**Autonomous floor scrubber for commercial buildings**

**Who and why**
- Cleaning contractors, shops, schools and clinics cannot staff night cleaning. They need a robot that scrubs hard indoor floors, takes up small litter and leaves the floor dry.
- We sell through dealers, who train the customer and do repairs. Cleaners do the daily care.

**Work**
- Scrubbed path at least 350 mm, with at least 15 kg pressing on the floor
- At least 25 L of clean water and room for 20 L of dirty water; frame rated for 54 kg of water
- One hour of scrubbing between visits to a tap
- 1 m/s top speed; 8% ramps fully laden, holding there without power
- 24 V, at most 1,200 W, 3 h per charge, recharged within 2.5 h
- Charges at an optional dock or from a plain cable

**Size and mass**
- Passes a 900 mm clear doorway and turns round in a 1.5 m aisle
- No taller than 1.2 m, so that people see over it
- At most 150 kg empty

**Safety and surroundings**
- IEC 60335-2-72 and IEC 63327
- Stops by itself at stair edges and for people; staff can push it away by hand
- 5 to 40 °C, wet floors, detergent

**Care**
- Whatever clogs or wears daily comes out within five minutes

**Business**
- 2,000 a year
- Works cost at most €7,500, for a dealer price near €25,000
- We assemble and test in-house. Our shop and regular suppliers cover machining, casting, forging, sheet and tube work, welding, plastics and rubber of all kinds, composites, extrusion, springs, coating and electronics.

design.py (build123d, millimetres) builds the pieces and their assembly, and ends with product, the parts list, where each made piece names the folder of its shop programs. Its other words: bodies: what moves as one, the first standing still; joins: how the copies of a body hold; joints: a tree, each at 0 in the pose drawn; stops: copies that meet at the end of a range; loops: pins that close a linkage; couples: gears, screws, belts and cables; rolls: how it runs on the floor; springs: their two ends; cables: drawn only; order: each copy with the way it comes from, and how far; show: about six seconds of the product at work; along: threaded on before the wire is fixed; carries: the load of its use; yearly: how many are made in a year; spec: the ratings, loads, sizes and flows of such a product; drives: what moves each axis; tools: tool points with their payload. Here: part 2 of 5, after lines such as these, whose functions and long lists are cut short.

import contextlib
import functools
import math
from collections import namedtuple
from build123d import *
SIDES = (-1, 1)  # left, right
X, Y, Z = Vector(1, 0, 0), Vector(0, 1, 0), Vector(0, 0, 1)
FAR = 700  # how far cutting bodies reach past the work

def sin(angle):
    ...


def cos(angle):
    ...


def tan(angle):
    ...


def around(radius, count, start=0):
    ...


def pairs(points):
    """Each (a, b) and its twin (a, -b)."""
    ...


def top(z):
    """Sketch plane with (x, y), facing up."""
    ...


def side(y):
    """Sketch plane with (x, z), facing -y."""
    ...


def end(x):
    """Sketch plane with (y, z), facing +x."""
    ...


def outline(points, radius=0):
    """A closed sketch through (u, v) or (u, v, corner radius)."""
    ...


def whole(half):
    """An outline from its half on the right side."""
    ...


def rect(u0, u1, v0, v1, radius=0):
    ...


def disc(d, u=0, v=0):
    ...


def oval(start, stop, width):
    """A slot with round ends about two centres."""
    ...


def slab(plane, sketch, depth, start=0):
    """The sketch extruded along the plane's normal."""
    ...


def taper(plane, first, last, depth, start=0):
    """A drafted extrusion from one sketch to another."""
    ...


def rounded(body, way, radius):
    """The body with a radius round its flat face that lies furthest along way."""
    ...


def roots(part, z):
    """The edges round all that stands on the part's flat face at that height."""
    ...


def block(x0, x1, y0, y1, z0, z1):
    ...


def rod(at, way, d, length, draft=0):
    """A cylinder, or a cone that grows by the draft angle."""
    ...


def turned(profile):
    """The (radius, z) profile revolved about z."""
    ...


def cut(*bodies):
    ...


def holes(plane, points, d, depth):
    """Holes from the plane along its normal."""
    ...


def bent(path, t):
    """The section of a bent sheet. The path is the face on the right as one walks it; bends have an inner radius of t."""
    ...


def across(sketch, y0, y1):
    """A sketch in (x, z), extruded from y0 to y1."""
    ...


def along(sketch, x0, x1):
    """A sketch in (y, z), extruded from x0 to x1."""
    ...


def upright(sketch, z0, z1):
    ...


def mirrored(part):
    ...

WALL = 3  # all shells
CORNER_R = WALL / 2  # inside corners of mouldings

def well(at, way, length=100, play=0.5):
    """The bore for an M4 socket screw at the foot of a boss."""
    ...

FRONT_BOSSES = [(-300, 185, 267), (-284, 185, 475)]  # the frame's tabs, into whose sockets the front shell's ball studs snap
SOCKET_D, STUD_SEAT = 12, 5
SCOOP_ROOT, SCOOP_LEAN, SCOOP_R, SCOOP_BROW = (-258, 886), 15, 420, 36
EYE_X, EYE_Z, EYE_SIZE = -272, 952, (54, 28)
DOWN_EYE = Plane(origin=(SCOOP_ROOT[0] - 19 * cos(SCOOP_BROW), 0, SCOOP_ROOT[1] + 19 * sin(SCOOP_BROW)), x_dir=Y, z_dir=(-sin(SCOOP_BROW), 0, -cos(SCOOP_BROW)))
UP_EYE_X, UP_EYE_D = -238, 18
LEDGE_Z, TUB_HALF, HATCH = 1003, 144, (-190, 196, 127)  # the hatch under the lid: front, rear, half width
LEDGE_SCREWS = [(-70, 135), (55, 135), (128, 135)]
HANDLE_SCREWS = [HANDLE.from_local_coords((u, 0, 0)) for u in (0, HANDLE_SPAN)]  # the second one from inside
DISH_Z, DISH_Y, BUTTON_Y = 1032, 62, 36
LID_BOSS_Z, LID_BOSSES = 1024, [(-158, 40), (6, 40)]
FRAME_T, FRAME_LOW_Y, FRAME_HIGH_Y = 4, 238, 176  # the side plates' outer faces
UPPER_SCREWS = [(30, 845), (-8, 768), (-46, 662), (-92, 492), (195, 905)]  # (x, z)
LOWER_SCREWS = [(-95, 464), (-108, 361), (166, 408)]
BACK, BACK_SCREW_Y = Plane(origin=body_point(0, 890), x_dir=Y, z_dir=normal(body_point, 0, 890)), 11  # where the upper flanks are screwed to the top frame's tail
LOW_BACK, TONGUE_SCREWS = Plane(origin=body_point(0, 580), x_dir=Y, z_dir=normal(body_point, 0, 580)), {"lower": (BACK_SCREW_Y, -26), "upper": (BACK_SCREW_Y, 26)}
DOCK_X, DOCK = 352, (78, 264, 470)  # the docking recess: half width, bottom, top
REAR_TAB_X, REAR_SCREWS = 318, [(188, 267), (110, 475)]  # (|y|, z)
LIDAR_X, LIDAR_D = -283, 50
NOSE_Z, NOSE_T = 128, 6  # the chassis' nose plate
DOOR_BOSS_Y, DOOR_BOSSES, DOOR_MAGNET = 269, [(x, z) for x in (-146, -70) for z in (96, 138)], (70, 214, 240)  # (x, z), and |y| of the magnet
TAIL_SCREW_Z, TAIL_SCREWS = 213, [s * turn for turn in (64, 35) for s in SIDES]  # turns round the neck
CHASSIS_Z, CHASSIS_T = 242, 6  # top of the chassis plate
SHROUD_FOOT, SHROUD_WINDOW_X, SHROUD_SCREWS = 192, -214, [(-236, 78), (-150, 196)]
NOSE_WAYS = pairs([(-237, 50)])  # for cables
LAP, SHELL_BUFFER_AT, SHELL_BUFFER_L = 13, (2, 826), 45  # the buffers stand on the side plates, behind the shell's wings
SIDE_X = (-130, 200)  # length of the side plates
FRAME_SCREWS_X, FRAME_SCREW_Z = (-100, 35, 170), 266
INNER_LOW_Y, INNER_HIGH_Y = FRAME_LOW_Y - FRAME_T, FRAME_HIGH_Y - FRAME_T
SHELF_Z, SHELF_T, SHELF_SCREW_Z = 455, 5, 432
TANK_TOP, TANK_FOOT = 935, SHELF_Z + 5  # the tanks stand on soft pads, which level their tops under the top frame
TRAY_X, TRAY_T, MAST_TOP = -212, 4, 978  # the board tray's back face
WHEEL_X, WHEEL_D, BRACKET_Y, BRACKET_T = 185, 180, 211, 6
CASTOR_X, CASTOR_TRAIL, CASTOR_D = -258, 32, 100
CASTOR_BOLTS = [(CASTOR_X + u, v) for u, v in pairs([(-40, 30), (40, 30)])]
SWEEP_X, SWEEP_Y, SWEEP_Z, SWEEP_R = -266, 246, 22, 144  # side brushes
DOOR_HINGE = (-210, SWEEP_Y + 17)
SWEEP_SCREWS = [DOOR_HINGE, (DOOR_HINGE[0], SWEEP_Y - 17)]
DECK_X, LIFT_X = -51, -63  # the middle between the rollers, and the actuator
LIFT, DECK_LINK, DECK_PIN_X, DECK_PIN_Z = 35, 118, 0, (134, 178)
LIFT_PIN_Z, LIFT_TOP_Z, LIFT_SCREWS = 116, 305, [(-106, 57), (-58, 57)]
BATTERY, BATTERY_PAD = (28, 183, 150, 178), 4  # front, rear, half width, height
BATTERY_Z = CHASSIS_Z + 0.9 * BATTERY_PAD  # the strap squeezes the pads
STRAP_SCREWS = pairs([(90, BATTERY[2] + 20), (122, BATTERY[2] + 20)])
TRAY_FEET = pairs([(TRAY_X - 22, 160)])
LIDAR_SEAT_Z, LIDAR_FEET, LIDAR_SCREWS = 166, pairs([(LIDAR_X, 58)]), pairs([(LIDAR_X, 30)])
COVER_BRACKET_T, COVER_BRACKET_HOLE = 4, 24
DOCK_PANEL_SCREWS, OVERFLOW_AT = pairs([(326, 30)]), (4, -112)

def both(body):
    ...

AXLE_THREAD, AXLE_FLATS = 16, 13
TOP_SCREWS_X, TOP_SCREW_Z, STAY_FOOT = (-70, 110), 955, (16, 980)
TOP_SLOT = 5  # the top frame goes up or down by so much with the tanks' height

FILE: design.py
@functools.cache
def make_side_plate_right():
    t, ledge = FRAME_T, LEDGE_Z - WALL
    with BuildPart() as plate:
        add(along(bent([(FRAME_LOW_Y, 246), (FRAME_LOW_Y, 530), (FRAME_HIGH_Y, 610), (FRAME_HIGH_Y, ledge), (HATCH[2] + 1, ledge)], t), SIDE_X[0], 206))
        add(across(outline([(SIDE_X[0], 0), (SIDE_X[0], 800), (-90, 975), (-90, 1100), (142, 1100), (142, 985), (203, 970, 6), (206, 925), (206, 640), (SIDE_X[1], 620), (SIDE_X[1], 0)]), 0, 300), mode=Mode.INTERSECT)
        for window in ([(-70, 295), (140, 295), (140, 405), (-70, 405)], [(-60, 470), (160, 470), (160, 508), (-60, 508)], [(0, 645), (172, 645), (172, 880), (85, 880)], [(-105, 700), (-65, 700), (10, 915), (-75, 915)]):
            cut(across(outline(window, 14), 150, 300))
        wall = side(300)
        holes(wall, [*UPPER_SCREWS, *LOWER_SCREWS], 4, 150)
        holes(wall, [(x, FRAME_SCREW_Z) for x in FRAME_SCREWS_X], 6.6, 150)
        holes(wall, [(x, SHELF_SCREW_Z) for x in FRAME_SCREWS_X], 5.5, 150)
        cut(*(across(oval((x, TOP_SCREW_Z - TOP_SLOT), (x, TOP_SCREW_Z + TOP_SLOT), 4.5), 150, 300) for x in TOP_SCREWS_X))
        holes(wall, [SHELL_BUFFER_AT], 6, 150)
        holes(wall, [STAY_FOOT, *((at.X, at.Z) for at in HANDLE_SCREWS)], 6.6, 150)
        holes(top(ledge - t), LEDGE_SCREWS, 4, t)
    return plate.part


def make_side_plate_left():
    return mirrored(make_side_plate_right())


CLEAN_OUTLET, WASTE_OUTLET, WASTE_DRAIN = (-40, -60), (203, -60), (203, 0)
SHELF_HOSES = [(272, -62), (266, 112)]  # suction, vacuum
SHELF_CABLE_WAYS = pairs([(-170, 192)])
TRAY_SCREWS = [(s * 130, SHELF_SCREW_Z) for s in SIDES]


def make_shelf():
    t, low = SHELF_T, SHELF_Z - SHELF_T
    (front, front_y, screw_z), rear_y = FRONT_BOSSES[1], REAR_SCREWS[1][0]
    edge = INNER_LOW_Y - 2 * t
    with BuildPart() as shelf:
        add(upright(outline(whole([(TRAY_X + 2 * t, front_y - 13), (front + 2 * t, front_y - 13), (front + 2 * t, front_y + 13), (-180, edge), (215, edge), (275, 195), (REAR_TAB_X - 2 * t, 135)])), low, SHELF_Z))
        add(both(along(bent([(INNER_LOW_Y, 418), (INNER_LOW_Y, SHELF_Z), (200, SHELF_Z)], t), *SIDE_X)))
        add(across(bent([(-190, SHELF_Z), (TRAY_X, SHELF_Z), (TRAY_X, 418)], t), -160, 160))
        add(both(across(bent([(front, screw_z + 12), (front, low), (-265, low)], t), front_y - 13, front_y + 13)))
        add(both(across(bent([(300, low), (REAR_TAB_X, low), (REAR_TAB_X, screw_z + 12)], t), rear_y - 12, rear_y + 12)))
        holes(top(low), SHELF_HOSES, 50, t)
        holes(top(low), [WASTE_DRAIN, OVERFLOW_AT], 36, t)
        holes(top(low), [CLEAN_OUTLET, WASTE_OUTLET], 24, t)
        holes(top(low), SHELF_CABLE_WAYS, 30, t)
        holes(side(FAR / 2), [(x, SHELF_SCREW_Z) for x in FRAME_SCREWS_X], 5, FAR)
        holes(end(TRAY_X), TRAY_SCREWS, 5, t)
        holes(end(front), [(s * front_y, screw_z) for s in SIDES], SOCKET_D, t)
        holes(end(REAR_TAB_X - t), [(s * rear_y, REAR_SCREWS[1][1]) for s in SIDES], 4, t)
    return shelf.part


TANK_BOLTS = pairs([(-85, 135), (10, 135), (78, 135), (195, 135)])
FLOATS = {"Low level switch": ((-38, 135), 420), "Fill level switch": ((-38, -135), 50), "Full level switch": ((136, 135), 80)}  # place, stem
FLOAT_AT = [at for at, _ in FLOATS.values()]
COVER = (-108, 230, 100)  # the tank cover: front, rear, half width
# Two arms hold the top of the board tray, which bears the cameras, the lid's hinge and the push of its gas spring. The lid's leads rise between them.
MAST_ARM_Y, MAST_ARM_W, MAST_SCREW_Z = 44, 18, 959
MAST_SCREWS = [(s * MAST_ARM_Y, MAST_SCREW_Z) for s in SIDES]


def make_top_frame():
    t, edge = FRAME_T, INNER_HIGH_Y - 2 * FRAME_T
    front, wrist, inner, outer = -122, TRAY_X + 2 * t, MAST_ARM_Y - MAST_ARM_W / 2, MAST_ARM_Y + MAST_ARM_W / 2
    with BuildPart() as frame:
        arm = [(front, inner, 6), (wrist, inner), (wrist, outer), (front, outer, 6)]
        add(upright(outline(whole([*arm, (front, 138, 8), (-100, edge), (205, edge, 8), (250, 118, 20)])), TANK_TOP, TANK_TOP + t))
        add(both(across(bent([(TRAY_X, MAST_SCREW_Z + TOP_SLOT + 8), (TRAY_X, TANK_TOP), (front, TANK_TOP)], t), inner, outer)))
        cut(*(along(oval((y, z - TOP_SLOT), (y, z + TOP_SLOT), 5.5), TRAY_X, TRAY_X + t) for y, z in MAST_SCREWS))
        add(both(along(bent([(150, TANK_TOP), (INNER_HIGH_Y, TANK_TOP), (INNER_HIGH_Y, TOP_SCREW_Z + 7)], t), -88, 135)))
        tail = BACK.offset(-WALL - 1 - t)
        knee, tip = tail.origin + tail.y_dir * ((TANK_TOP - tail.origin.Z) / tail.y_dir.Z), tail.origin - tail.y_dir * 10
        add(across(bent([(240, TANK_TOP), (knee.X, TANK_TOP), (tip.X, tip.Z)], t), -18, 18))
        holes(tail, [(s * BACK_SCREW_Y, 0) for s in SIDES], 4, t)
        cut(upright(rect(COVER[0] - 1, COVER[1] + 1, -COVER[2] - 1, COVER[2] + 1, 26), TANK_TOP, TANK_TOP + t))
        holes(top(TANK_TOP), TANK_BOLTS, 6.6, t)
        holes(top(TANK_TOP), FLOAT_AT, 34, t)
        holes(side(FAR / 2), [(x, TOP_SCREW_Z) for x in TOP_SCREWS_X], 4, FAR)
    return frame.part


# What hangs on the board tray: (y, z) of the middle, width, height, depth.
COMPUTER, MODEM = (0, 655, 170, 110, 48), (0, 757, 80, 46, 22)
WHEEL_DRIVER, BRUSH_DRIVER, EDGE_RELAY = (-84, 345, 130, 100, 34), (84, 345, 130, 100, 34), (-126, 655, 60, 70, 28)
RESERVE = (126, 645, 60, 90, 20)  # the battery that lifts the brakes when the main one is flat
CONTROL_BOARD, POWER_BOARD = (-82, 520, 130, 90), (82, 520, 130, 90)
BOARD_STANDOFF, BOARD_T = 10, 1.6
FILTER_X, FILTER_Y, FILTER_Z = -156, 94, 897  # under the hatch, beside the lid's goose necks
FILTER_SCREWS = [(s * FILTER_Y + u, FILTER_Z) for s in SIDES for u in (-20, 20)]
TRAY_CABLE_WAYS = [(0, 275), (0, 390), (0, 828)]
CAMERA_POSTS, DOWN_SCREWS = [(-30, EYE_Z), (30, EYE_Z)], [(-30, 872), (30, 872)]
HINGE_SCREWS = pairs([(-236, 32)])


def case_holes(unit):
    y, z, wide, high, _ = unit
    return [(y + u, z + s * (high / 2 + 6)) for u in ((-wide / 2 + 12, wide / 2 - 12) if wide > 100 else (0,)) for s in SIDES]


def board_holes(board):
    y, z, wide, high = board
    return [(y + a * (wide / 2 - 5), z + b * (high / 2 - 5)) for a in SIDES for b in SIDES]


def make_board_tray():
    t, front = TRAY_T, TRAY_X - TRAY_T
    with BuildPart() as tray:
        add(across(bent([(TRAY_X - 34, CHASSIS_Z), (TRAY_X, CHASSIS_Z), (TRAY_X, MAST_TOP), (TRAY_X - 40, MAST_TOP)], t), -168, 168))
        half = [(168, 0), (168, 760), (126, 800), (126, FILTER_Z + 14, 6), (54, FILTER_Z + 14, 4), (54, 1100)]
        add(along(outline([*half, *((-y, *rest) for y, *rest in half[::-1])]), -400, 0), mode=Mode.INTERSECT)
        face = end(front)
        holes(face, [*(p for unit in (COMPUTER, MODEM, WHEEL_DRIVER, BRUSH_DRIVER, EDGE_RELAY, RESERVE) for p in case_holes(unit)), *DOWN_SCREWS], 4, t)
        holes(face, [*board_holes(CONTROL_BOARD), *board_holes(POWER_BOARD)], 3, t)
        holes(face, [*TRAY_SCREWS, *FILTER_SCREWS], 5.5, t)
        holes(face, MAST_SCREWS, 5, t)
        holes(face, CAMERA_POSTS, 4.5, t)
        holes(face, TRAY_CABLE_WAYS, 30, t)
        holes(top(CHASSIS_Z), TRAY_FEET, 6.6, t)
        holes(top(CHASSIS_Z), pairs(SHROUD_SCREWS[:1]), 11, t)
        cut(*(upright(oval((x, y), (x - 30, y), 30), CHASSIS_Z, CHASSIS_Z + t) for x, y in NOSE_WAYS))
        holes(top(MAST_TOP - t), HINGE_SCREWS, 6.6, t)
        holes(top(MAST_TOP - t), [(UP_EYE_X, 0)], 10.4, t)
    return tray.part


# Each lift actuator hangs on a rocker, whose post runs in a slot. It rests at the slot's first end while the tool is lifted.
# Once the tool has landed, the actuator drives on to the middle of the slot, which its potentiometer finds, and the tool follows the floor:
# the deck by 13 up and down, the squeegee by 29 up and 23 down. The ends of a ramp of 8% ask 8 and 21.
Rocker = namedtuple("Rocker", "pin heading travel")  # (x, z) of the actuator's pin; angles from x toward z
ROCKER_L, ROCKER_W, PIN_D, SLOT_PLAY = 41, 15, 8, 0.6  # pin and post lie ROCKER_W to each side
DECK_ROCKER = Rocker((LIFT_X, LIFT_TOP_Z), 0, 36)


def rocker_pivot(rocker):
    return Vector(*rocker.pin) - Vector(ROCKER_L, -ROCKER_W).rotate(Axis.Z, rocker.heading)


def rocker_post(rocker, turn=0):
    return rocker_pivot(rocker) + Vector(ROCKER_L, ROCKER_W).rotate(Axis.Z, rocker.heading + turn)


def rocker_slot(rocker):
    reach, r = math.hypot(ROCKER_L, ROCKER_W), PIN_D / 2 + SLOT_PLAY
    inset, pivot = math.degrees(SLOT_PLAY / reach), rocker_pivot(rocker)
    first, middle, last = ((rocker_post(rocker, turn) - pivot).normalized() for turn in (inset, rocker.travel / 2, rocker.travel - inset))
    outer, inner = ([pivot + way * (reach + s * r) for way in (first, middle, last)] for s in (1, -1))
    arcs = [outer, [outer[2], pivot + last * reach + Z.cross(last) * r, inner[2]], inner[::-1], [inner[0], pivot + first * reach - Z.cross(first) * r, outer[0]]]
    return Face(Wire([Edge.make_three_point_arc(*arc) for arc in arcs]))


def overtravel(rocker):
    """The actuator's way to the middle of the slot."""
    return round(ROCKER_L * sin(rocker.travel / 2) + ROCKER_W * (1 - cos(rocker.travel / 2)), 1)


LIFT_BRACKET_Y, PIN_PLATE_T, PRESSURE_POST = 18, 6, (LIFT_X, 262)


def make_lift_bracket():
    t, y, pivot, post = PIN_PLATE_T, LIFT_BRACKET_Y, rocker_pivot(DECK_ROCKER), rocker_post(DECK_ROCKER, DECK_ROCKER.travel)
    front, rear, high = pivot.X - 14, LIFT_X + 17, post.Y + 15
    with BuildPart() as bracket:
        add(along(bent([(y, high), (y, CHASSIS_Z), (70, CHASSIS_Z)], t), front, rear))
        add(across(outline([(front, 0), (front, pivot.Y + 10, 10), (post.X - 10, high, 10), (rear, high, 10), (rear, 0)]), 0, 100), mode=Mode.INTERSECT)
        cut(across(rocker_slot(DECK_ROCKER), y, y + t))
        holes(side(y + t), [(pivot.X, pivot.Y), PRESSURE_POST], 6, t)
        holes(top(CHASSIS_Z), LIFT_SCREWS, 6.6, t)
    return bracket.part


def hat(half, low, high, foot, t):
    """Section of a bracket that straddles half to each side and stands on two feet."""
    return bent([(-foot, low), (-half, low), (-half, high), (half, high), (half, low), (foot, low)], t)


STRAP_T = 3


def make_battery_strap():
    """It holds the battery down on its pads; two claws reach over its front and back."""
    (front, rear, half, high), play = BATTERY, 0.4
    seat, x0, x1 = BATTERY_Z + high, front - play, rear + play
    with BuildPart() as strap:
        add(along(hat(half + play, CHASSIS_Z, seat, half + 32, STRAP_T), 76, 136))
        add(across(bent([(x0, seat - 20), (x0, seat), (x1, seat), (x1, seat - 20)], STRAP_T), -20, 20))
        holes(top(CHASSIS_Z), STRAP_SCREWS, 6.6, STRAP_T)
    return strap.part


DOCK_PANEL_X = DOCK_X - WALL - 0.5  # its face
# What it carries: piece, thread, (y, z).
CHARGE_AT, DOCK_PORT_AT, MAIN_SWITCH_AT, RELEASE_AT, DRAIN_AT, DOCK_EYE_AT = (30, 398), (48, 348), (-46, 440), (46, 440), (0, 298), (12, 440)
CHARGER_AT = (0, 356)
DOCK_PARTS = [("Charger socket", 22, CHARGER_AT), *((kind, d, (s * y, z)) for kind, d, (y, z) in (("Charge contact", 12, CHARGE_AT), ("Dock port", 16, DOCK_PORT_AT)) for s in SIDES),
              ("Main switch", 22, MAIN_SWITCH_AT), ("Push button", 19, RELEASE_AT), ("Drain elbow", 32, DRAIN_AT)]
DOCK_EYES = [(s * DOCK_EYE_AT[0], DOCK_EYE_AT[1]) for s in SIDES]
# Its tongue is cranked out to the inside of the flanks: its face, where it leaves the panel's plane, its ends on that face, its half width.
TONGUE, TONGUE_CRANK_Z, TONGUE_ENDS, TONGUE_HALF = LOW_BACK.offset(-WALL - 0.9), 490, (-56, 38), 20
TONGUE_HOLES = [(s * y, height) for y, height in TONGUE_SCREWS.values() for s in SIDES]


def make_dock_panel():
    t, (half, low, high) = FRAME_T, DOCK
    with BuildPart() as panel:
        add(across(bent([(314, CHASSIS_Z), (DOCK_PANEL_X, CHASSIS_Z), (DOCK_PANEL_X, low)], t), -44, 44))
        add(along(rect(-half, half, low - 2, high, 10), DOCK_PANEL_X - t, DOCK_PANEL_X))
        knee, tip = (TONGUE.from_local_coords((0, height, 0)) for height in TONGUE_ENDS)
        add(across(bent([(DOCK_PANEL_X, high), (DOCK_PANEL_X, TONGUE_CRANK_Z), (knee.X, knee.Z), (tip.X, tip.Z)], t), -TONGUE_HALF, TONGUE_HALF))
        holes(TONGUE.offset(-t), TONGUE_HOLES, 4, t)
        for _, d, spot in DOCK_PARTS:
            holes(end(DOCK_PANEL_X - t), [spot], d + 0.3, t)
        holes(end(DOCK_PANEL_X - t), DOCK_EYES, 16.1, t)
        holes(top(CHASSIS_Z), DOCK_PANEL_SCREWS, 6.6, t)
    return panel.part


LIDAR_BRACKET_T = 3


def make_lidar_bracket():
    t = LIDAR_BRACKET_T
    with BuildPart() as bracket:
        add(along(hat(42, NOSE_Z + NOSE_T, LIDAR_SEAT_Z - t, 68, t), LIDAR_X - 24, LIDAR_X + 24))
        holes(top(NOSE_Z + NOSE_T), LIDAR_FEET, 4.5, t)
        holes(top(LIDAR_SEAT_Z - t), LIDAR_SCREWS, 3, t)
    return bracket.part


def make_cover_bracket():
    """z = 0 is its outer face, y is up; its other leg lies under the chassis."""
    t, roof = COVER_BRACKET_T, CHASSIS_Z - CHASSIS_T - TAIL_SCREW_Z
    with BuildPart() as bracket:
        add(along(bent([(roof, -COVER_BRACKET_HOLE - 5), (roof, 0), (-8, 0)], t), -10, 10))
        cut(rod((0, roof, -COVER_BRACKET_HOLE), -Y, 4, t), rod((0, 0, 0), -Z, 4, t))
    return bracket.part


LID_PIVOT, LID_RANGE, LID_ARM_T = (-244, 998), 70, 4
LID_NECK_START, LID_NECK_W, LID_STOP_R = -58, 16, 26
LID_STOP = tuple(Vector(*LID_PIVOT) + (X * LID_STOP_R).rotate(Axis.Z, LID_NECK_START + LID_RANGE + math.degrees(math.asin((LID_NECK_W / 2 + 5) / LID_STOP_R))))[:2]  # the head of an M6 screw
STAY_PIN, STAY_POSTS, STAY_SHOULDER = (-153, 1008), (50, 55), 5  # the standoffs on the lid arm and on the side plate
LID_ARM_Y = INNER_HIGH_Y - sum(STAY_POSTS) - STAY_SHOULDER - LID_ARM_T - 0.3


def make_hinge_bracket():
    t, (x, z), (stop_x, stop_z) = LID_ARM_T, LID_PIVOT, LID_STOP
    with BuildPart() as bracket:
        add(along(bent([(-LID_ARM_Y, stop_z + 8), (-LID_ARM_Y, MAST_TOP), (LID_ARM_Y, MAST_TOP), (LID_ARM_Y, stop_z + 8)], t), x - 10, stop_x + 9))
        add(across(outline([(x - 10, 900), (x - 10, z + 4, 9), (stop_x - 3, stop_z + 8, 7), (stop_x + 9, stop_z + 8, 7), (stop_x + 9, 900)]), -FAR, FAR), mode=Mode.INTERSECT)
        holes(side(100), [LID_PIVOT, LID_STOP], 6, 200)
        holes(top(MAST_TOP), HINGE_SCREWS, 6.6, t)
        holes(top(MAST_TOP), [(UP_EYE_X, 0)], 10.4, t)
    return bracket.part


def goose_neck(pivot, inner, outer, start, stop, width):
    """An arm from the pivot out along start, and an arc from there round to stop."""
    centre = Vector(*pivot)
    at = lambda r, a: centre + Vector(cos(a), sin(a)) * r
    arc = Face(Wire([Edge.make_three_point_arc(at(outer, start), at(outer, (start + stop) / 2), at(outer, stop)), Edge.make_line(at(outer, stop), at(inner, stop)),
                     Edge.make_three_point_arc(at(inner, stop), at(inner, (start + stop) / 2), at(inner, start)), Edge.make_line(at(inner, start), at(outer, start))]))
    with BuildSketch() as neck:
        add(arc if arc.normal_at().Z > 0 else -arc)
        add(oval(pivot, tuple(at(outer - width / 2 + 0.5, start))[:2], width))
        add(disc(18, *pivot))
    return neck.sketch.face()


def make_lid_arm():
    t, y, high = LID_ARM_T, LID_ARM_Y + 0.3 + LID_ARM_T, LID_BOSS_Z
    with BuildPart() as arm:
        add(along(bent([(y, 996), (y, high), (-y, high), (-y, 996)], t), LID_BOSSES[0][0] - 12, LID_BOSSES[1][0] + 12))
        add(both(across(goose_neck(LID_PIVOT, 86 - LID_NECK_W, 86, LID_NECK_START, 8, LID_NECK_W), y - t, y)))
        cut(upright(rect(-140, -10, -BUTTON_Y - 11, BUTTON_Y + 11, 10), high - t, high))
        holes(side(100), [LID_PIVOT], 8.2, 200)
        holes(side(100), [STAY_PIN], 6.6, 200)
        holes(top(high - t), pairs(LID_BOSSES), 4, t)
    return arm.part


CAMERA_SIZE = (88, 24, 24)
DOWN_CAMERA = Plane(origin=DOWN_EYE.from_local_coords((0, 0, -6)) + Vector(cos(SCOOP_BROW), 0, -sin(SCOOP_BROW)) * 3, x_dir=Y, z_dir=DOWN_EYE.z_dir)


def make_camera_bracket():
    t, seat = 2, DOWN_CAMERA.offset(-CAMERA_SIZE[2])
    slope, x = Vector(-cos(SCOOP_BROW), 0, sin(SCOOP_BROW)), TRAY_X - TRAY_T - 2
    knee, tip = seat.origin + slope * ((x - seat.origin.X) / slope.X), seat.origin + slope * 11
    with BuildPart() as bracket:
        add(across(bent([(tip.X, tip.Z), (knee.X, knee.Z), (x, DOWN_SCREWS[0][1] - 10)], t), -42, 42))
        holes(seat.offset(-t), [(-16, 0), (16, 0)], 4.5, t)
        holes(end(x), DOWN_SCREWS, 4.5, t)
    return bracket.part


DOOR_POST, DOOR_LOW_POST, DOOR_ARM_T, WASHER_T = 20, 45, 4, 1.6
DOOR_ARM_Z, DOOR_LOW_Z = NOSE_Z + NOSE_T + DOOR_POST + WASHER_T, NOSE_Z - 3 - DOOR_LOW_POST - 2 - DOOR_ARM_T  # the undersides of the two goose necks


@functools.cache
def make_door_arm_right():
    """Two goose necks, above and below the nose plate, on one web. It bears 100 N at the open door's end."""
    t, high, root = DOOR_ARM_T, DOOR_ARM_Z + DOOR_ARM_T, (DOOR_HINGE[0] + 50, DOOR_HINGE[0] + 84)
    with BuildPart() as arm:
        add(along(bent([(243, DOOR_LOW_Z), (DOOR_BOSS_Y, DOOR_LOW_Z), (DOOR_BOSS_Y, high), (243, high)], t), *root))
        add(across(outline([(root[1], DOOR_LOW_Z + 3 * t), (DOOR_BOSSES[-1][0] + 10, DOOR_LOW_Z + 3 * t, 6), (DOOR_BOSSES[-1][0] + 10, high - 3 * t, 6), (root[1], high - 3 * t)]), DOOR_BOSS_Y - t, DOOR_BOSS_Y))
        for z in (DOOR_LOW_Z, DOOR_ARM_Z):
            add(upright(goose_neck(DOOR_HINGE, 51, 64, -82, -8, 13), z, z + t))
            holes(top(z), [DOOR_HINGE], 8.2, t)
        holes(side(DOOR_BOSS_Y), DOOR_BOSSES, 5.5, t)
    return arm.part


def make_door_arm_left():
    return mirrored(make_door_arm_right())


# ---------------------------------------------------------------- hub motors; z runs outward from the wheel bracket's face

# The cover's flange and the cable's way through the axle are sealed with silicone.
TIGHT = 0.01  # on the diameter of a bearing's shaft and seat
HOT_TIGHT = 0.025
AXLE_BORE, AXLE_PORT, AXLE_PORT_FLOOR = 8, (22.5, 35), 1  # the cable's way, and the slot through which its cores leave in a glass-silk sleeve
WEB_Z, WEB_T, OUTER_BEARING_Z, HUB_WALL_Z = 36, 3.5, 43.5, 52.5
# The inner bearing locates the wheel. The outer one slides on the axle, and a wave spring takes up the stack.
AXLE = [(0, -28), (7, -28), (8, -27), (8, 0), (9.7, 0), (10 + TIGHT / 2, 1.5), (10 + TIGHT / 2, 21.5), (12.5, 21.5), (12.5, WEB_Z), (11.02, WEB_Z), (11.02, 42), (10.5, 42.5),
        (7.5 - TIGHT / 2, 42.5), (7.5 - TIGHT / 2, 51.5), (7, 52), (0, 52)]
AXLE_BORE_DEPTH, STATOR_SEAT = 61, (WEB_Z, 42)  # the seat is knurled
GAP_R, STACK, ROTOR_R = 70, (13, 48), 75  # an air gap of 140 x 35 gives 13 N m at 12 kPa
HUB = [(0, 53), (12.5, 53), (13, HUB_WALL_Z), (16 - HOT_TIGHT / 2, HUB_WALL_Z), (16 - HOT_TIGHT / 2, 44), (16.5, OUTER_BEARING_Z), (20, OUTER_BEARING_Z), (20.3, HUB_WALL_Z), (69, HUB_WALL_Z),
       (74, 49), (ROTOR_R, 49), (ROTOR_R, 8.5), (75.5, 8), (84, 8), (83.7, 14), (79.3, 14, 1), (78.7, 51), (72, 56), (0, 56)]
HUB_COVER = [(17.5, 2), (24.5, 2), (25, 4), (83.8, 4), (84, 8), (ROTOR_R - 0.02, 8), (ROTOR_R - 0.02, 10), (74.5, 10.5), (71, 10.5), (70.7, 8, 1), (26, 8, 1.5), (25.6, 21.5), (21.5, 21.5),
             (21 - HOT_TIGHT / 2, 21), (21 - HOT_TIGHT / 2, 9.5), (17.5, 9.5)]
HUB_SCREWS = around(80, 6)
TYRE = [(79.35, 15), (80.2, 14.2), (84, 14.2), (84.3, 8), (WHEEL_D / 2, 8, 3), (WHEEL_D / 2, 51, 5), (78.75, 51)]
# A spring-applied brake lies inside the stator; dogs on the cover drive its disc. Two of 12 N m stop 182 kg from 1 m/s in 0.3 m, and hold it on 8 degrees.
BRAKE_D, BRAKE_BORE, BRAKE_FOOT, BRAKE_DISC = 100, 60, 11, (14, 17)
BRAKE_SCREWS, DOGS, DOG_R, DOG_W = around(44, 3, 30), 6, 29, 6


def drilled_bore(d, start, depth):
    """A blind hole up the z axis, with the drill's point."""
    return turned([(0, start), (d / 2, start), (d / 2, start + depth), (0, start + depth + d / 2 / tan(59))])


def make_axle():
    with BuildPart() as axle:
        add(turned(AXLE))
        cut(drilled_bore(AXLE_BORE, AXLE[0][1], AXLE_BORE_DEPTH), across(oval((0, AXLE_PORT[0] + AXLE_BORE / 2), (0, AXLE_PORT[1] - AXLE_BORE / 2), AXLE_BORE), -13, -AXLE_PORT_FLOOR))
        cut(*(block(s * AXLE_FLATS / 2, s * 12, -12, 12, AXLE[0][1], 0) for s in SIDES))
    return axle.part


def make_hub():
    with BuildPart() as hub:
        add(turned(HUB))
        holes(top(8), HUB_SCREWS, 4, 6)
        cut(*(drilled_bore(3.3, 8, 9.8).moved(Location(spot)) for spot in HUB_SCREWS))
    return hub.part


def brake_dogs():
    dog = taper(top(7), rect(24, DOG_R, -DOG_W / 2, DOG_W / 2), rect(24, DOG_R - 0.3, 0.25 - DOG_W / 2, DOG_W / 2 - 0.25), 12.5)
    return [Rot(0, 0, 360 * k / DOGS) * dog for k in range(DOGS)]


def make_hub_cover():
    with BuildPart() as cover:
        add([turned(HUB_COVER), *brake_dogs()])
        holes(top(4), HUB_SCREWS, 4.5, 4)
    return cover.part


def make_tyre():
    with BuildPart() as tyre:
        add(turned(TYRE))
    return tyre.part


def make_hub_stator():
    (low, high), bore, web_top = STACK, BRAKE_D / 2 + 0.5, WEB_Z + WEB_T
    with BuildPart() as stator:
        add(turned([(11, WEB_Z), (bore, WEB_Z), (bore, low), (56, low), (56, high), (bore, high), (bore, web_top), (16, web_top), (16, 42.4), (11, 42.4)]))
        with BuildSketch(top(low)):
            with PolarLocations(GAP_R - 7.5, 27):
                Rectangle(15, 7)
        extrude(amount=high - low)
        with BuildSketch(top(low - 3)):
            with PolarLocations(GAP_R - 8, 27):
                Rectangle(10, 12)
        extrude(amount=high - low + 6)
        holes(top(WEB_Z), BRAKE_SCREWS, 4.5, WEB_T)
        holes(top(WEB_Z), [(0, -23)], 12, WEB_T)
    return stator.part


def make_brake_body():
    """End plate, armature and magnet."""
    (low, high), inner, outer = BRAKE_DISC, BRAKE_BORE / 2, BRAKE_D / 2
    with BuildPart() as brake:
        add(turned([(inner, BRAKE_FOOT), (outer, BRAKE_FOOT), (outer, WEB_Z), (inner, WEB_Z), (inner, high + 0.1), (outer - 3, high + 0.1), (outer - 3, low - 0.1), (inner, low - 0.1)]))
        holes(top(WEB_Z - 8), BRAKE_SCREWS, 4, 8)
    return brake.part


def make_brake_disc():
    with BuildPart() as lining:
        with BuildSketch(top(BRAKE_DISC[0])):
            Circle(BRAKE_D / 2 - 4)
            Circle(26.2, mode=Mode.SUBTRACT)
            with PolarLocations(DOG_R - 2, DOGS):
                Rectangle(4.6, DOG_W, mode=Mode.SUBTRACT)
        extrude(amount=BRAKE_DISC[1] - BRAKE_DISC[0])
    return lining.part


def ring(bore, outside, z0, z1):
    with BuildPart() as part:
        add(turned([(bore / 2, z0), (outside / 2, z0), (outside / 2, z1), (bore / 2, z1)]))
    return part.part


def make_hub_rotor():
    return ring(2 * GAP_R + 1.4, 2 * ROTOR_R - 0.06, STACK[0] - 1, STACK[1] + 1)


def make_bearing_spring():
    return ring(15.4, 20.4, AXLE[11][1], OUTER_BEARING_Z)


def make_encoder_ring():
    return ring(40.7, 52, HUB_WALL_Z - 3, HUB_WALL_Z)


def make_encoder_head():
    with BuildPart() as head:
        add(block(-11, 11, 20, 36, WEB_Z + WEB_T, 41))
        add(block(-3, 3, 22, 28, 41, HUB_WALL_Z - 4))
    return head.part


def make_shaft_seal(bore, outside):
    r, rim = bore / 2, outside / 2
    with BuildPart() as seal:
        add(turned([(rim, 0), (rim, 7), (rim - 1.5, 7), (rim - 1.5, 1.5), (r + 2.5, 1.5), (r + 2.5, 5.5), (r, 5.5), (r, 4.5), (r + 1, 3), (r + 1, 0)]))
    return seal.part


BEARINGS = {6004: (20, 27, 42, 12), 6002: (15, 20.4, 32, 9), 6000: (10, 15.1, 26, 8)}  # bore, inner ring, outside, width


def make_inner_ring(number):
    bore, middle, _, width = BEARINGS[number]
    return ring(bore, middle, 0, width)


def make_outer_ring(number):
    _, middle, outside, width = BEARINGS[number]
    with BuildPart() as part:
        add(turned([(middle / 2 + 0.1, 0.4), (outside / 2 - 3, 0.4), (outside / 2 - 3, 0), (outside / 2, 0), (outside / 2, width), (outside / 2 - 3, width), (outside / 2 - 3, width - 0.4), (middle / 2 + 0.1, width - 0.4)]))
    return part.part

# ---------------------------------------------------------------- castors; z = 0 is the seat

def castor_fork(drop, trail, race, width, t, axle):
    with BuildPart() as fork:
        add(turned([(0, -race * 0.26), (race / 2 + t, -race * 0.26), (race / 2 + t, -race * 0.16, t), (0, -race * 0.16)]))
        cheek = outline([(-race * 0.32, -race * 0.2), (race * 0.34, -race * 0.2), (trail + axle * 1.4, -drop - axle * 1.3, axle), (trail - axle, -drop - axle * 1.3, axle)])
        add(both(across(cheek, width / 2, width / 2 + t)))
        add(rod((trail, -width / 2 - t - 2, -drop), Y, axle, width + 2 * t + 4))
    return fork.part


def castor_wheel(d, width, hub, axle):
    with BuildPart() as wheel:
        half = [(axle / 2 + 0.05, hub / 2 - 0.2), (axle, hub / 2 - 0.2), (axle, width * 0.35), (d * 0.36, width * 0.35), (d * 0.38, width / 2), (d / 2, width / 2, d / 20)]
        add(turned([*half, *((p[0], -p[1], *p[2:]) for p in half[::-1])]))
    return wheel.part


def make_castor_plate():
    with BuildPart() as plate:
        add(upright(rect(-50, 50, -42.5, 42.5, 8), -3, 0))
        add(rod((0, 0, -3), -Z, 64, 7.1))
        holes(top(-3), [(x - CASTOR_X, y) for x, y in CASTOR_BOLTS], 9, 3)
    return plate.part


def make_castor_fork():
    return castor_fork(NOSE_Z - CASTOR_D / 2, CASTOR_TRAIL, 64, 44, 2.5, 10)


def make_castor_wheel():
    return castor_wheel(CASTOR_D, 32, 44, 10)


# ---------------------------------------------------------------- side brushes; z runs up the shaft from the hub's underside

SWEEP_SEAT, SWEEP_SHAFT, SHAFT_FLAT = 36, 20, 3  # the gear motor's face, its 8 mm shaft and the flat's distance from the axis
TUFTS, TUFT_ROOT, TUFT_DROOP, TUFT_D, HUB_R = 12, (18, 8.5), 14, 3.5, 32  # the hub stays inside the bumper's strip
SWEEP_MOTOR_SCREWS, SHAFT_END = around(14, 4, 45), SWEEP_SEAT - SWEEP_SHAFT


def sweep_place(hand):
    return Location((SWEEP_X, hand * SWEEP_Y, SWEEP_Z))


def flatted(d, flat, z0, z1):
    """A socket for a shaft with a flat: tight at z0, with draft toward z1."""
    way, depth = Z * math.copysign(1, z1 - z0), abs(z1 - z0)
    wedge = outline([(-d, z0), (flat, z0), (flat + depth * tan(0.52), z1), (-d, z1)])
    return rod((0, 0, z0), way, d, depth, 0.52) & across(wedge, -d, d)


def tuft_holes():
    ways = [Vector(u * cos(TUFT_DROOP), v * cos(TUFT_DROOP), -sin(TUFT_DROOP)) for u, v in around(1, TUFTS, 8)]
    return [(Vector(u, v, TUFT_ROOT[1]), way) for (u, v), way in zip(around(TUFT_ROOT[0], TUFTS, 8), ways)]


def undrilled_brush_hub():
    """A shallow dish; each tuft passes its rim and is anchored in the inner wall. A magnet under the socket clings to the shaft's end."""
    with BuildPart() as hub:
        add(turned([(0, 0), (HUB_R - 3, 0), (HUB_R, 2), (HUB_R + 0.2, 11), (HUB_R - 3, 11), (HUB_R - 3.2, 3, CORNER_R), (22, 3, CORNER_R), (21.8, 11), (18.6, 11),
                    (18.4, 3, CORNER_R), (7.8, 3, CORNER_R), (7.4, 27), (0, 27)]))
        cut(flatted(8.15, SHAFT_FLAT + 0.1, SHAFT_END, 27), rod((0, 0, SHAFT_END), -Z, 10.15, SHAFT_END, 0.55))
    return hub.part


def make_brush_hub():
    with BuildPart() as hub:
        add(undrilled_brush_hub())
        cut(*(rod(at - way * 2, way, TUFT_D, 20) for at, way in tuft_holes()))
    return hub.part


def make_tuft():
    """A bundle of nylon with a fused bead at its root, from where z runs outward."""
    strand, splay = 2.4, 0.035
    knee = (SWEEP_Z + TUFT_ROOT[1] - strand / 2) / sin(TUFT_DROOP)
    lying = SWEEP_R - TUFT_ROOT[0] - knee * cos(TUFT_DROOP)
    with BuildPart() as tuft:
        add(turned([(0, -1.8), (1.5, -1.8), (TUFT_D / 2 + 0.35, -0.2), (TUFT_D / 2, -0.2), (TUFT_D / 2, 17), (0, 17)]))
        for s in SIDES:
            root, bend = Vector(s * 0.5, 0, 16), Vector(s * (0.5 + splay * (knee - 16)), 0, knee)
            path = Wire.make_polygon([root, bend, bend + Vector(s * splay, sin(TUFT_DROOP), cos(TUFT_DROOP)) * lying], close=False)
            sweep(Plane(origin=root, z_dir=bend - root) * disc(strand), path, transition=Transition.RIGHT)
    return tuft.part


def make_brush_bracket():
    t, seat, web, tip = 3, SWEEP_Z + SWEEP_SEAT, -238, SWEEP_X - 20
    with BuildPart() as bracket:
        add(across(bent([(-198, NOSE_Z), (web, NOSE_Z), (web, seat), (tip, seat)], t), -25, 25))
        add(upright(outline(whole([(tip, 10), (SWEEP_X - 8, 20), (web - 8, 25), (-190, 25)])), 0, 200), mode=Mode.INTERSECT)
        holes(top(seat - t), [(SWEEP_X, 0)], 18.2, t)
        holes(top(seat - t), [(SWEEP_X + u, v) for u, v in SWEEP_MOTOR_SCREWS], 3.4, t)
        holes(top(NOSE_Z - t), [(x, y - SWEEP_Y) for x, y in SWEEP_SCREWS], 6.6, t)
    return bracket.part


def make_brush_gear_motor():
    with BuildPart() as motor:
        add(turned([(4.05, -2.5), (9, -2.5), (9, 0), (18, 0), (18, 38), (17.4, 38), (17.4, 92, 2), (6, 92), (6, 95), (0, 95), (0, 12), (4.05, 12)]))
        holes(top(0), SWEEP_MOTOR_SCREWS, 3, 7)
    return motor.part


def make_brush_motor_shaft():
    with BuildPart() as shaft:
        add(rod((0, 0, -SWEEP_SHAFT), Z, 8, SWEEP_SHAFT + 11.9))
        cut(block(SHAFT_FLAT, 5, -5, 5, -SWEEP_SHAFT, -5))
    return shaft.part


# ---------------------------------------------------------------- lift actuators; z runs from the rear pin to the rod's, the pins along y

EYE_W = 11.8


def make_actuator_housing():
    with BuildPart() as housing:
        add(across(oval((0, 0), (0, 18), 20), -EYE_W / 2, EYE_W / 2))
        add(upright(oval((0, 0), (-32, 0), 34), 25, 53))
        add([rod((0, 0, 53), Z, 26, 63), rod((-32, 0, 53), Z, 32, 48)])
        cut(rod((0, 0, 45), Z, 16.1, 71), rod((0, -10, 0), Y, 8.1, 20))
    return housing.part


def make_actuator_rod():
    """z = 0 is its pin."""
    with BuildPart() as piston:
        add(rod((0, 0, -108), Z, 16, 84))
        add(across(oval((0, -20), (0, 0), 16), -EYE_W / 2, EYE_W / 2))
        cut(rod((0, -10, 0), Y, 8.1, 20))
    return piston.part


# ---------------------------------------------------------------- scrub deck

ROLLER_D, ROLLER_L, ROLLER_GAP = 90, 406, 96
ROLLER_Z, ROLLER_XS = ROLLER_D / 2, (DECK_X - ROLLER_GAP / 2, DECK_X + ROLLER_GAP / 2)
DECK_Y, END_T, DECK_T = 205, PIN_PLATE_T, 2  # inner face of the end plates
OUTER_Y = DECK_Y + END_T
DECK_FRONT, DECK_REAR, DECK_TOP, DECK_FLOOR = -150, 96, 98, 10
BELT_PITCH, PULLEY_TEETH, BELT_W, BELT_SPAN = 3, (60, 20), 9, 105  # HTD 3M, 111 teeth
MOTOR_Z = ROLLER_Z + math.sqrt(BELT_SPAN ** 2 - (ROLLER_GAP / 2) ** 2)
ROLLER_MOTOR_SCREWS, HOUSING_SCREWS = around(23, 4, 45), around(22, 3, 90)
LOCK_Z, LOCK_PITCH, COVER_T = 104, 21, 4
LATCH_AT, LATCH_L, LATCH_T = (72, 105), 29, 4
TRAY = (45, 93, 12.2, 80)  # front, rear, bottom, top
SPRAY_AT, SPRAY_FEED_Y = (-137, 86), 45
GUARD_POST = (68, 0)  # along the belt from the roller's axis


def driven_x(hand):
    """The roller that is driven on this side; the other one is drawn out here."""
    return ROLLER_XS[hand < 0]


def belt_plane(hand):
    """On the end plate's outer face at the driven roller: x toward the motor, z outward."""
    at = Vector(driven_x(hand), hand * OUTER_Y, ROLLER_Z)
    return Plane(origin=at, x_dir=Vector(DECK_X, hand * OUTER_Y, MOTOR_Z) - at, z_dir=Y * hand)


def end_plane(x, z, hand, out=0):
    return Plane(origin=(x, hand * (OUTER_Y + out), z), x_dir=X * -hand, z_dir=Y * hand)


def make_deck_housing():
    lip = TRAY[0] - DECK_T - 0.5  # keeps the trays off the roller
    with BuildPart() as housing:
        add(across(bent([(lip, DECK_FLOOR + 12), (lip, DECK_FLOOR), (DECK_REAR, DECK_FLOOR), (DECK_REAR, DECK_TOP), (DECK_FRONT, DECK_TOP), (DECK_FRONT, 30)], DECK_T), -DECK_Y, DECK_Y))
        holes(top(DECK_TOP - DECK_T), [(SPRAY_AT[0], SPRAY_FEED_Y)], 9, DECK_T)
        cut(*(upright(rect(57, 81, y - 42, y + 42, 4), DECK_FLOOR - 1, DECK_FLOOR + DECK_T + 1) for y in (-154, -54, 54, 154)))  # the trays drain through these
    return housing.part


def end_plate(hand):
    drive, idle, r = driven_x(hand), driven_x(-hand), ROLLER_D / 2 + 1
    with BuildPart() as plate:
        add(across(outline([(DECK_FRONT - 5, 30, 3), (DECK_FRONT - 5, 114, 8), (DECK_X - 50, 114, 8), (DECK_X - 34, MOTOR_Z + 34, 20), (DECK_PIN_X - 16, DECK_PIN_Z[1] + 13, 10),
                            (DECK_PIN_X + 13, DECK_PIN_Z[1] + 13, 12), (DECK_PIN_X + 24, 115, 10), (DECK_REAR + 2, 115, 8), (DECK_REAR + 2, TRAY[3] + 1), (TRAY[0] - 1, TRAY[3] + 1, 2),
                            (TRAY[0] - 1, 16), (ROLLER_XS[0] - 20, 16), (ROLLER_XS[0] - 34, 30)]), hand * DECK_Y, hand * OUTER_Y))
        cut(across(oval((idle, -60), (idle, ROLLER_Z), 2 * r), -FAR, FAR))
        if idle > DECK_X:
            cut(block(idle, TRAY[0], -FAR, FAR, 0, ROLLER_Z + 30))
        face = side(FAR / 2)
        holes(face, [(drive, ROLLER_Z)], 34.2, FAR)
        holes(face, [(DECK_X, MOTOR_Z)], 28, FAR)
        holes(face, [(DECK_X + u, MOTOR_Z + v) for u, v in ROLLER_MOTOR_SCREWS], 6.4, FAR)  # 1.4 of play tightens the belt
        holes(face, [(drive + u, ROLLER_Z + v) for u, v in HOUSING_SCREWS], 4, FAR)
        holes(belt_plane(hand).offset(-END_T), [GUARD_POST], 4, END_T)
        holes(face, [*((DECK_PIN_X, z) for z in DECK_PIN_Z), LATCH_AT], 6, FAR)
        holes(face, [(idle + s * LOCK_PITCH, LOCK_Z) for s in SIDES], 5, FAR)
        holes(face, [(idle, LOCK_Z - 2)], 5.2, FAR)
    return plate.part


def make_end_plate_left():
    return end_plate(-1)


def make_end_plate_right():
    return end_plate(1)


def make_roller_cover():
    """It slides up onto the two locking screws; the button keeps it there."""
    lock = LOCK_Z - ROLLER_Z
    with BuildPart() as cover:
        add(slab(Plane.XY, outline([(-30, -28, 6), (30, -28, 6), (42, -14, 6), (42, 32, 8), (30, lock + 9, 3), (-30, lock + 9, 3), (-42, 32, 8), (-42, -14, 6)]), COVER_T))
        cut(*(slab(Plane.XY, oval((s * LOCK_PITCH, lock), (s * LOCK_PITCH, lock + 20), 5.4), COVER_T) for s in SIDES))
        holes(Plane.XY, [(0, 0)], 34.2, COVER_T)
        holes(Plane.XY, HOUSING_SCREWS, 4, COVER_T)
        holes(Plane.XY, [(0, lock - 2)], 8, COVER_T)
    return cover.part


def make_cover_button():
    with BuildPart() as button:
        add(turned([(0, -6.5), (2.2, -6.5), (2.5, -6), (2.5, -COVER_T), (4, -COVER_T), (4, 0), (6.5, 0), (6.5, 8), (4.5, 8), (4.5, 13, 1.5), (0, 13)]))
    return button.part


def make_lift_lug():
    with BuildPart() as lug:
        add(across(outline([(LIFT_X - 26, DECK_TOP), (LIFT_X + 26, DECK_TOP), (LIFT_X + 10, LIFT_PIN_Z + 11, 8), (LIFT_X - 10, LIFT_PIN_Z + 11, 8)]), 6, 6 + PIN_PLATE_T))
        holes(side(6 + PIN_PLATE_T), [(LIFT_X, LIFT_PIN_Z)], 6, PIN_PLATE_T)
    return lug.part


SPRAY_D, SPRAY_WALL, SPRAY_JETS = 12, 1.5, [-175 + 50 * k for k in range(8)]


def spray_holes():
    down = Vector(sin(35), 0, -cos(35))
    return [((0, SPRAY_FEED_Y, 7), -Z, 6, 5), *((Vector(0, y, 0) + down * 7, -down, 1.5, 5) for y in SPRAY_JETS)]


def make_spray_bar():
    with BuildPart() as bar:
        add(rod((0, -DECK_Y, 0), Y, SPRAY_D, 2 * DECK_Y))
        cut(rod((0, -DECK_Y, 0), Y, SPRAY_D - 2 * SPRAY_WALL, 2 * DECK_Y), *(rod(*hole) for hole in spray_holes()))
    return bar.part


def make_spray_barb():
    with BuildPart() as barb:
        add(turned([(2, 3.6), (3, 3.6), (3, SPRAY_D / 2), (4, SPRAY_D / 2), (4, 26), (3.4, 30), (2, 30)]))
    return barb.part


# A roller's end: z runs outward from the face that the bearing housing is screwed to.
# A lip seal shuts its wet end.
ROLLER_SEAL_Z = -25
BEARING_HOUSING = [(13.5, 4), (26.5, 4), (27, 3.5), (27, 0), (17, 0), (17, -31.5), (16.5, -32), (13.5, -32), (13 - TIGHT / 2, -31.5), (13 - TIGHT / 2, -16), (11, -16), (11, -4),
                   (13 - TIGHT / 2, -4), (13 - TIGHT / 2, 3.5)]
DRIVER_SEAT, DRIVER_L, DRIVER_D, DRIVER_BORE, DRIVER_TEETH, TOOTH_R, TOOTH_T = -37.5, 15, 41, 9.97, 6, 18.5, 3.4
CROSS_PIN_D, CROSS_PIN_L, DRIVER_COLLAR = 4, 30, 4.5  # the pin lies in a pocket in the driver's back, and presses it with 7 MPa at 4 N m
PULLEY_SEAT, PULLEY_HUB, PULLEY_FLANGE, PULLEY_FACE = 4.5, 7.5, 1.2, 10.3


def roller_shaft(inner, outer):
    r = 5 + TIGHT / 2
    return [(0, inner), (r - 0.5, inner), (r, inner + 0.5), (r, -16), (6.5, -16), (6.5, -4), (r, -4), (r, outer - 0.5), (r - 0.5, outer), (0, outer)]


DRIVE_SHAFT, IDLER_SHAFT = roller_shaft(DRIVER_SEAT - DRIVER_L, 24), roller_shaft(DRIVER_SEAT - DRIVER_L, 4)
DRIVE_FLATS = [(5, 24)]


def make_bearing_housing():
    with BuildPart() as housing:
        add(turned(BEARING_HOUSING))
        holes(Plane.XY, HOUSING_SCREWS, 4.5, 4)
    return housing.part


def cross_hole(profile):
    return (0, 5, profile[0][1] + DRIVER_L + CROSS_PIN_D / 2), -Y, CROSS_PIN_D - 2 * TIGHT, 10


def pinned_shaft(profile, flats=()):
    at, way, d, depth = cross_hole(profile)
    with BuildPart() as shaft:
        add(turned(profile))
        cut(rod(Vector(at) - way, way, d, depth + 2), *(block(4, 7, -7, 7, *span) for span in flats))
    return shaft.part


def make_drive_shaft():
    return pinned_shaft(DRIVE_SHAFT, DRIVE_FLATS)


def make_idler_shaft():
    return pinned_shaft(IDLER_SHAFT)


def make_cross_pin():
    with BuildPart() as dowel:
        Cylinder(CROSS_PIN_D / 2, CROSS_PIN_L, align=(Align.CENTER, Align.CENTER, Align.MIN))
    return dowel.part


def star(grow):
    with BuildSketch() as teeth:
        Circle(8 + grow)
        with PolarLocations(TOOTH_R / 2, DRIVER_TEETH):
            Rectangle(TOOTH_R + 2 * grow, TOOTH_T + 2 * grow)
        fillet(teeth.vertices().filter_by(lambda corner: Vector(corner).length < TOOTH_R / 2), CORNER_R - grow)
    return teeth.sketch.face()


def unreamed_roller_driver():
    """z = 0 is its back; the teeth point down."""
    half, r = CROSS_PIN_L / 2, CROSS_PIN_D / 2
    collar, pocket = lambda width: oval((0, 1.5 - half), (0, half - 1.5), width), lambda play: rect(-r - play, r + play, -half - 0.2 - play, half + 0.2 + play)
    with BuildPart() as driver:
        add(rod((0, 0, -3), Z, DRIVER_D, 3))
        add(taper(Plane.XY, star(-0.14), star(0), DRIVER_L - 3, -DRIVER_L))
        add([taper(Plane.XY, collar(9.2), collar(9), DRIVER_COLLAR), rod((0, 0, 0), Z, 16.2, DRIVER_COLLAR, -1)])
        for z in (-3, 0):
            fillet(roots(driver, z), CORNER_R)
        cut(taper(Plane.XY, pocket(0.02), pocket(0.08), DRIVER_COLLAR), *(rod((0, 0, -DRIVER_L / 2), Z * s, DRIVER_BORE - 0.5, DRIVER_L, 0.52) for s in SIDES))
    return driver.part


def make_roller_driver():
    with BuildPart() as driver:
        add(unreamed_roller_driver())
        holes(top(-DRIVER_L), [(0, 0)], DRIVER_BORE, DRIVER_L + DRIVER_COLLAR)
    return driver.part


CORE_D, CORE_WALL = 54, 3
ROLLER_PLAY, ROLLER_SHIFT, PLUG_COLLAR = 1.5, 3, 2  # it floats by 1.5 each way, and lies toward its idle end
PLUG_FLOOR = OUTER_Y + COVER_T / 2 + DRIVER_SEAT - 3 - CORNER_R / 2 - ROLLER_PLAY - ROLLER_L / 2  # it stops on the roots of the driver's teeth
CORE_L = ROLLER_L - 2 * PLUG_COLLAR


def make_roller_plug():
    """z = 0 is the roller's end; the collar sets its depth in the core."""
    r = CORE_D / 2 - CORE_WALL - 0.05
    with BuildPart() as plug:
        add(turned([(0, PLUG_FLOOR - 3), (r - 0.35, PLUG_FLOOR - 3), (r, -PLUG_COLLAR), (r + 2.8, -PLUG_COLLAR), (r + 2.8, 0), (r - 2.4, 0), (r - 2.75, PLUG_FLOOR, CORNER_R), (0, PLUG_FLOOR)]))
        cut(slab(Plane.XY, star(0.15), 3, PLUG_FLOOR - 3))
    return plug.part


def make_roller_core():
    return ring(CORE_D - 2 * CORE_WALL, CORE_D, -CORE_L / 2, CORE_L / 2)


def make_roller_bristles():
    with BuildPart() as bristles:
        with BuildSketch(top(-ROLLER_L / 2)):
            with PolarLocations(37, 18):
                Rectangle(18, 5)
            Circle(ROLLER_D / 2, mode=Mode.INTERSECT)
            Circle(CORE_D / 2 + 2.5)
            Circle(CORE_D / 2 + 0.05, mode=Mode.SUBTRACT)
        extrude(amount=ROLLER_L)
    return bristles.part


def make_roller_motor():
    """z = 0 is its face; the shaft points up."""
    with BuildPart() as motor:
        add(turned([(4.05, 2), (12.5, 2), (12.5, 0), (31.5, 0), (31.5, -12), (30.8, -12), (30.8, -108), (31.5, -108), (31.5, -125, 4), (0, -125), (0, -20), (4.05, -20)]))
        holes(top(-10), ROLLER_MOTOR_SCREWS, 5, 10)
    return motor.part


def make_roller_motor_shaft():
    with BuildPart() as shaft:
        add(rod((0, 0, -19.9), Z, 8, 47.9))
        cut(block(3.5, 5, -5, 5, 8, 28))
    return shaft.part


def tip_radius(teeth):
    return teeth * BELT_PITCH / (2 * math.pi) - 0.38


def pulley(teeth, bore, hub):
    tip, face = tip_radius(teeth), PULLEY_HUB + PULLEY_FLANGE
    with BuildPart() as part:
        with BuildSketch(top(face)):
            Circle(tip)
            with PolarLocations(tip - 0.3, teeth):
                Circle(0.95, mode=Mode.SUBTRACT)
        extrude(amount=PULLEY_FACE)
        add([rod((0, 0, 0), Z, hub, PULLEY_HUB), *(rod((0, 0, z), Z, 2 * tip + 4.4, PULLEY_FLANGE) for z in (PULLEY_HUB, face + PULLEY_FACE))])
        cut(rod((0, 0, 0), Z, bore, 30), rod((0, 0, PULLEY_HUB / 2), X, 4, 20))
    return part.part


def make_roller_pulley():
    return pulley(PULLEY_TEETH[0], 10 + TIGHT, 30)


def make_motor_pulley():
    return pulley(PULLEY_TEETH[1], 8, 20)


def belt_outline(grow, large=tip_radius(PULLEY_TEETH[0]), small=tip_radius(PULLEY_TEETH[1])):
    lean = math.degrees(math.asin((large - small) / BELT_SPAN))
    a, b = (Vector(x + (r + grow) * sin(lean), (r + grow) * cos(lean)) for x, r in ((0, large), (BELT_SPAN, small)))
    low_a, low_b = Vector(a.X, -a.Y), Vector(b.X, -b.Y)
    return Face(Wire([Edge.make_line(low_a, low_b), Edge.make_three_point_arc(low_b, (BELT_SPAN + small + grow, 0), b), Edge.make_line(b, a), Edge.make_three_point_arc(a, (-large - grow, 0), low_a)]))


def make_roller_belt():
    with BuildPart() as belt:
        add(slab(Plane.XY, belt_outline(1.4), BELT_W))
        cut(slab(Plane.XY, belt_outline(0.01), BELT_W))
    return belt.part


GUARD_FOOT, GUARD_TOP, GUARD_WALL = 3.5, 29, 2.2


def make_belt_guard():
    with BuildPart() as guard:
        add(rounded(taper(top(GUARD_FOOT), belt_outline(6.6), belt_outline(6.2), GUARD_TOP - GUARD_FOOT), Z, CORNER_R + GUARD_WALL))
        cut(rounded(taper(top(GUARD_FOOT), belt_outline(4.4), belt_outline(4), GUARD_TOP - GUARD_FOOT - GUARD_WALL), Z, CORNER_R))
        u, v = GUARD_POST
        add(rod((u, v, 0), Z, 12.2, GUARD_TOP - 1, 0.7))
        fillet(guard.edges(Select.NEW), CORNER_R)
        cut(well((u, v, 0), Z))
    return guard.part


TRAY_L, TRAY_WALL, TRAY_LIP = OUTER_Y - 1.5, 2, 34
TRAY_DRAIN_D, TRAY_DRAINS = 3, [(x, y) for x in (61, 69, 77) for start in (18, 118) for y in range(start, start + 80, 9)]


def debris_tray(hand):
    """Open on top and toward the roller, with a grip at its outer end. Its floor is a sieve."""
    x0, x1, z0, z1 = TRAY
    y0, y1 = sorted((hand * 1, hand * (1 + TRAY_L)))
    plan_at = lambda inset: rect(x0 + inset, x1 - inset, y0 + inset, y1 - inset, 6 - inset)
    with BuildPart() as tray:
        add(taper(top(z0), plan_at(1.3), plan_at(0), z1 - z0))
        add(taper(top(z0 + 20), rect(x0 + 6.3, x0 + 8.7, hand * (OUTER_Y - 2), hand * (OUTER_Y + 14)), rect(x0 + 5.8, x0 + 9.2, hand * (OUTER_Y - 2), hand * (OUTER_Y + 14.5)), z1 - z0 - 20))
        cut(taper(top(z0 + TRAY_WALL), plan_at(1.3 + TRAY_WALL), plan_at(TRAY_WALL), z1 - z0 - TRAY_WALL), tray_mouth(hand))
        holes(top(z0), [(x, hand * y) for x, y in TRAY_DRAINS], TRAY_DRAIN_D, TRAY_WALL)
    return tray.part


def tray_mouth(hand):
    y0, y1 = sorted((hand * 10, hand * (TRAY_L - 10)))
    return along(outline([(y0 + 2, TRAY_LIP, 4), (y1 - 2, TRAY_LIP, 4), (y1, TRAY[3] + 5), (y0, TRAY[3] + 5)]), TRAY[0] - 50, TRAY[0] + 6)


def make_debris_tray_left():
    return debris_tray(-1)


def make_debris_tray_right():
    return debris_tray(1)


def make_tray_latch():
    with BuildPart() as latch:
        add(slab(Plane.XY, oval((0, 0), (0, 8 - LATCH_L), 16), LATCH_T))
        holes(Plane.XY, [(0, 0)], 8.2, LATCH_T)
    return latch.part


# Links: x runs from one pin to the other, z from the face that carries the pins.
LINK_T, BUSH_FLANGE, BUSH_D = 4, 8, 12
LINK_PLAY = 0.5  # along the shoulder screw; sheet, bush and screw scatter by 0.4 together


def link(length):
    with BuildPart() as bar:
        add(slab(top(BUSH_FLANGE), oval((0, 0), (length, 0), 20), LINK_T))
        holes(top(BUSH_FLANGE), [(0, 0), (length, 0)], BUSH_D, LINK_T)
    return bar.part


def make_deck_link():
    return link(DECK_LINK)


def make_rocker():
    """x runs from its pivot to the middle between pin and post."""
    with BuildPart() as rocker:
        with BuildSketch(top(BUSH_FLANGE)):
            add(outline([(0, 0), *pairs([(ROCKER_L, ROCKER_W)])]))
            offset(amount=10)
        extrude(amount=LINK_T)
        holes(top(BUSH_FLANGE), [(0, 0)], BUSH_D, LINK_T)
        holes(top(BUSH_FLANGE), pairs([(ROCKER_L, ROCKER_W)]), 6, LINK_T)
    return rocker.part


# 4.5 N/mm. In the middle of the rocker's slot it adds 64 N to the deck's weight: 18 kg on the rollers.
PRESSURE_D, PRESSURE_WIRE, PRESSURE_COILS, PRESSURE_FREE, POST_D, POST_L = 17, 2.3, 17, 58, 10, 22
PRESSURE_L = rocker_post(DECK_ROCKER).Y - PIN_D / 2 - PRESSURE_POST[1] - POST_D / 2


def make_pressure_spring():
    return ring(PRESSURE_D - 2 * PRESSURE_WIRE, PRESSURE_D, 0, PRESSURE_L)


def make_link_bush():
    with BuildPart() as bush:
        add(turned([(4.09, LINK_PLAY), (7.4, LINK_PLAY), (7.5, BUSH_FLANGE), (BUSH_D / 2 + 0.045, BUSH_FLANGE), (BUSH_D / 2 + 0.005, 11.9), (4.09, 11.9), (4.03, 6)]))
    return bush.part


ROD_END_L, SLEEVE_L = 44, 66
TURNBUCKLE_TAP = 20


def make_rod_end():
    with BuildPart() as eye:
        add(turned([(4.03, 0.1), (5.5, 0.1), (7, 1.5), (11, 1.5), (11, 10.5), (7, 10.5), (5.5, 11.9), (4.03, 11.9)]))
        add(rod((9, 0, 6), X, 8, ROD_END_L - 9))
    return eye.part


def make_turnbuckle():
    with BuildPart() as sleeve:
        with BuildSketch():
            RegularPolygon(5.5, 6, major_radius=False)
            Circle(4, mode=Mode.SUBTRACT)
        extrude(amount=SLEEVE_L)
    return sleeve.part



SWING_Z, SWING_T = 227, PIN_PLATE_T  # top of the swing beam
PIVOT_HOUSING = [(16.5, 49), (21.5, 49), (22, 48.5), (22, 10), (33.5, 10), (34, 9.5), (34, CHASSIS_T), (20, CHASSIS_T), (20, 0.5), (19.5, 0), (16.5, 0),
                 (16 - TIGHT / 2, 0.5), (16 - TIGHT / 2, 9.5), (14, 9.5), (14, 40), (16 - TIGHT / 2, 40), (16 - TIGHT / 2, 48.5)]
PIVOT_SHAFT = [(0, -31), (5.2, -31), (6, -30.2), (6, -9), (12.5, -9), (12.5, -1), (9.8, -1), (9.8, 0), (7.5 + TIGHT / 2, 0), (7.5 + TIGHT / 2, 46), (7, 46.5), (5.1, 46.5), (5.1, 49), (6, 49), (6, 64), (5, 65),
               (5, 72.5), (4.5, 73), (0, 73)]
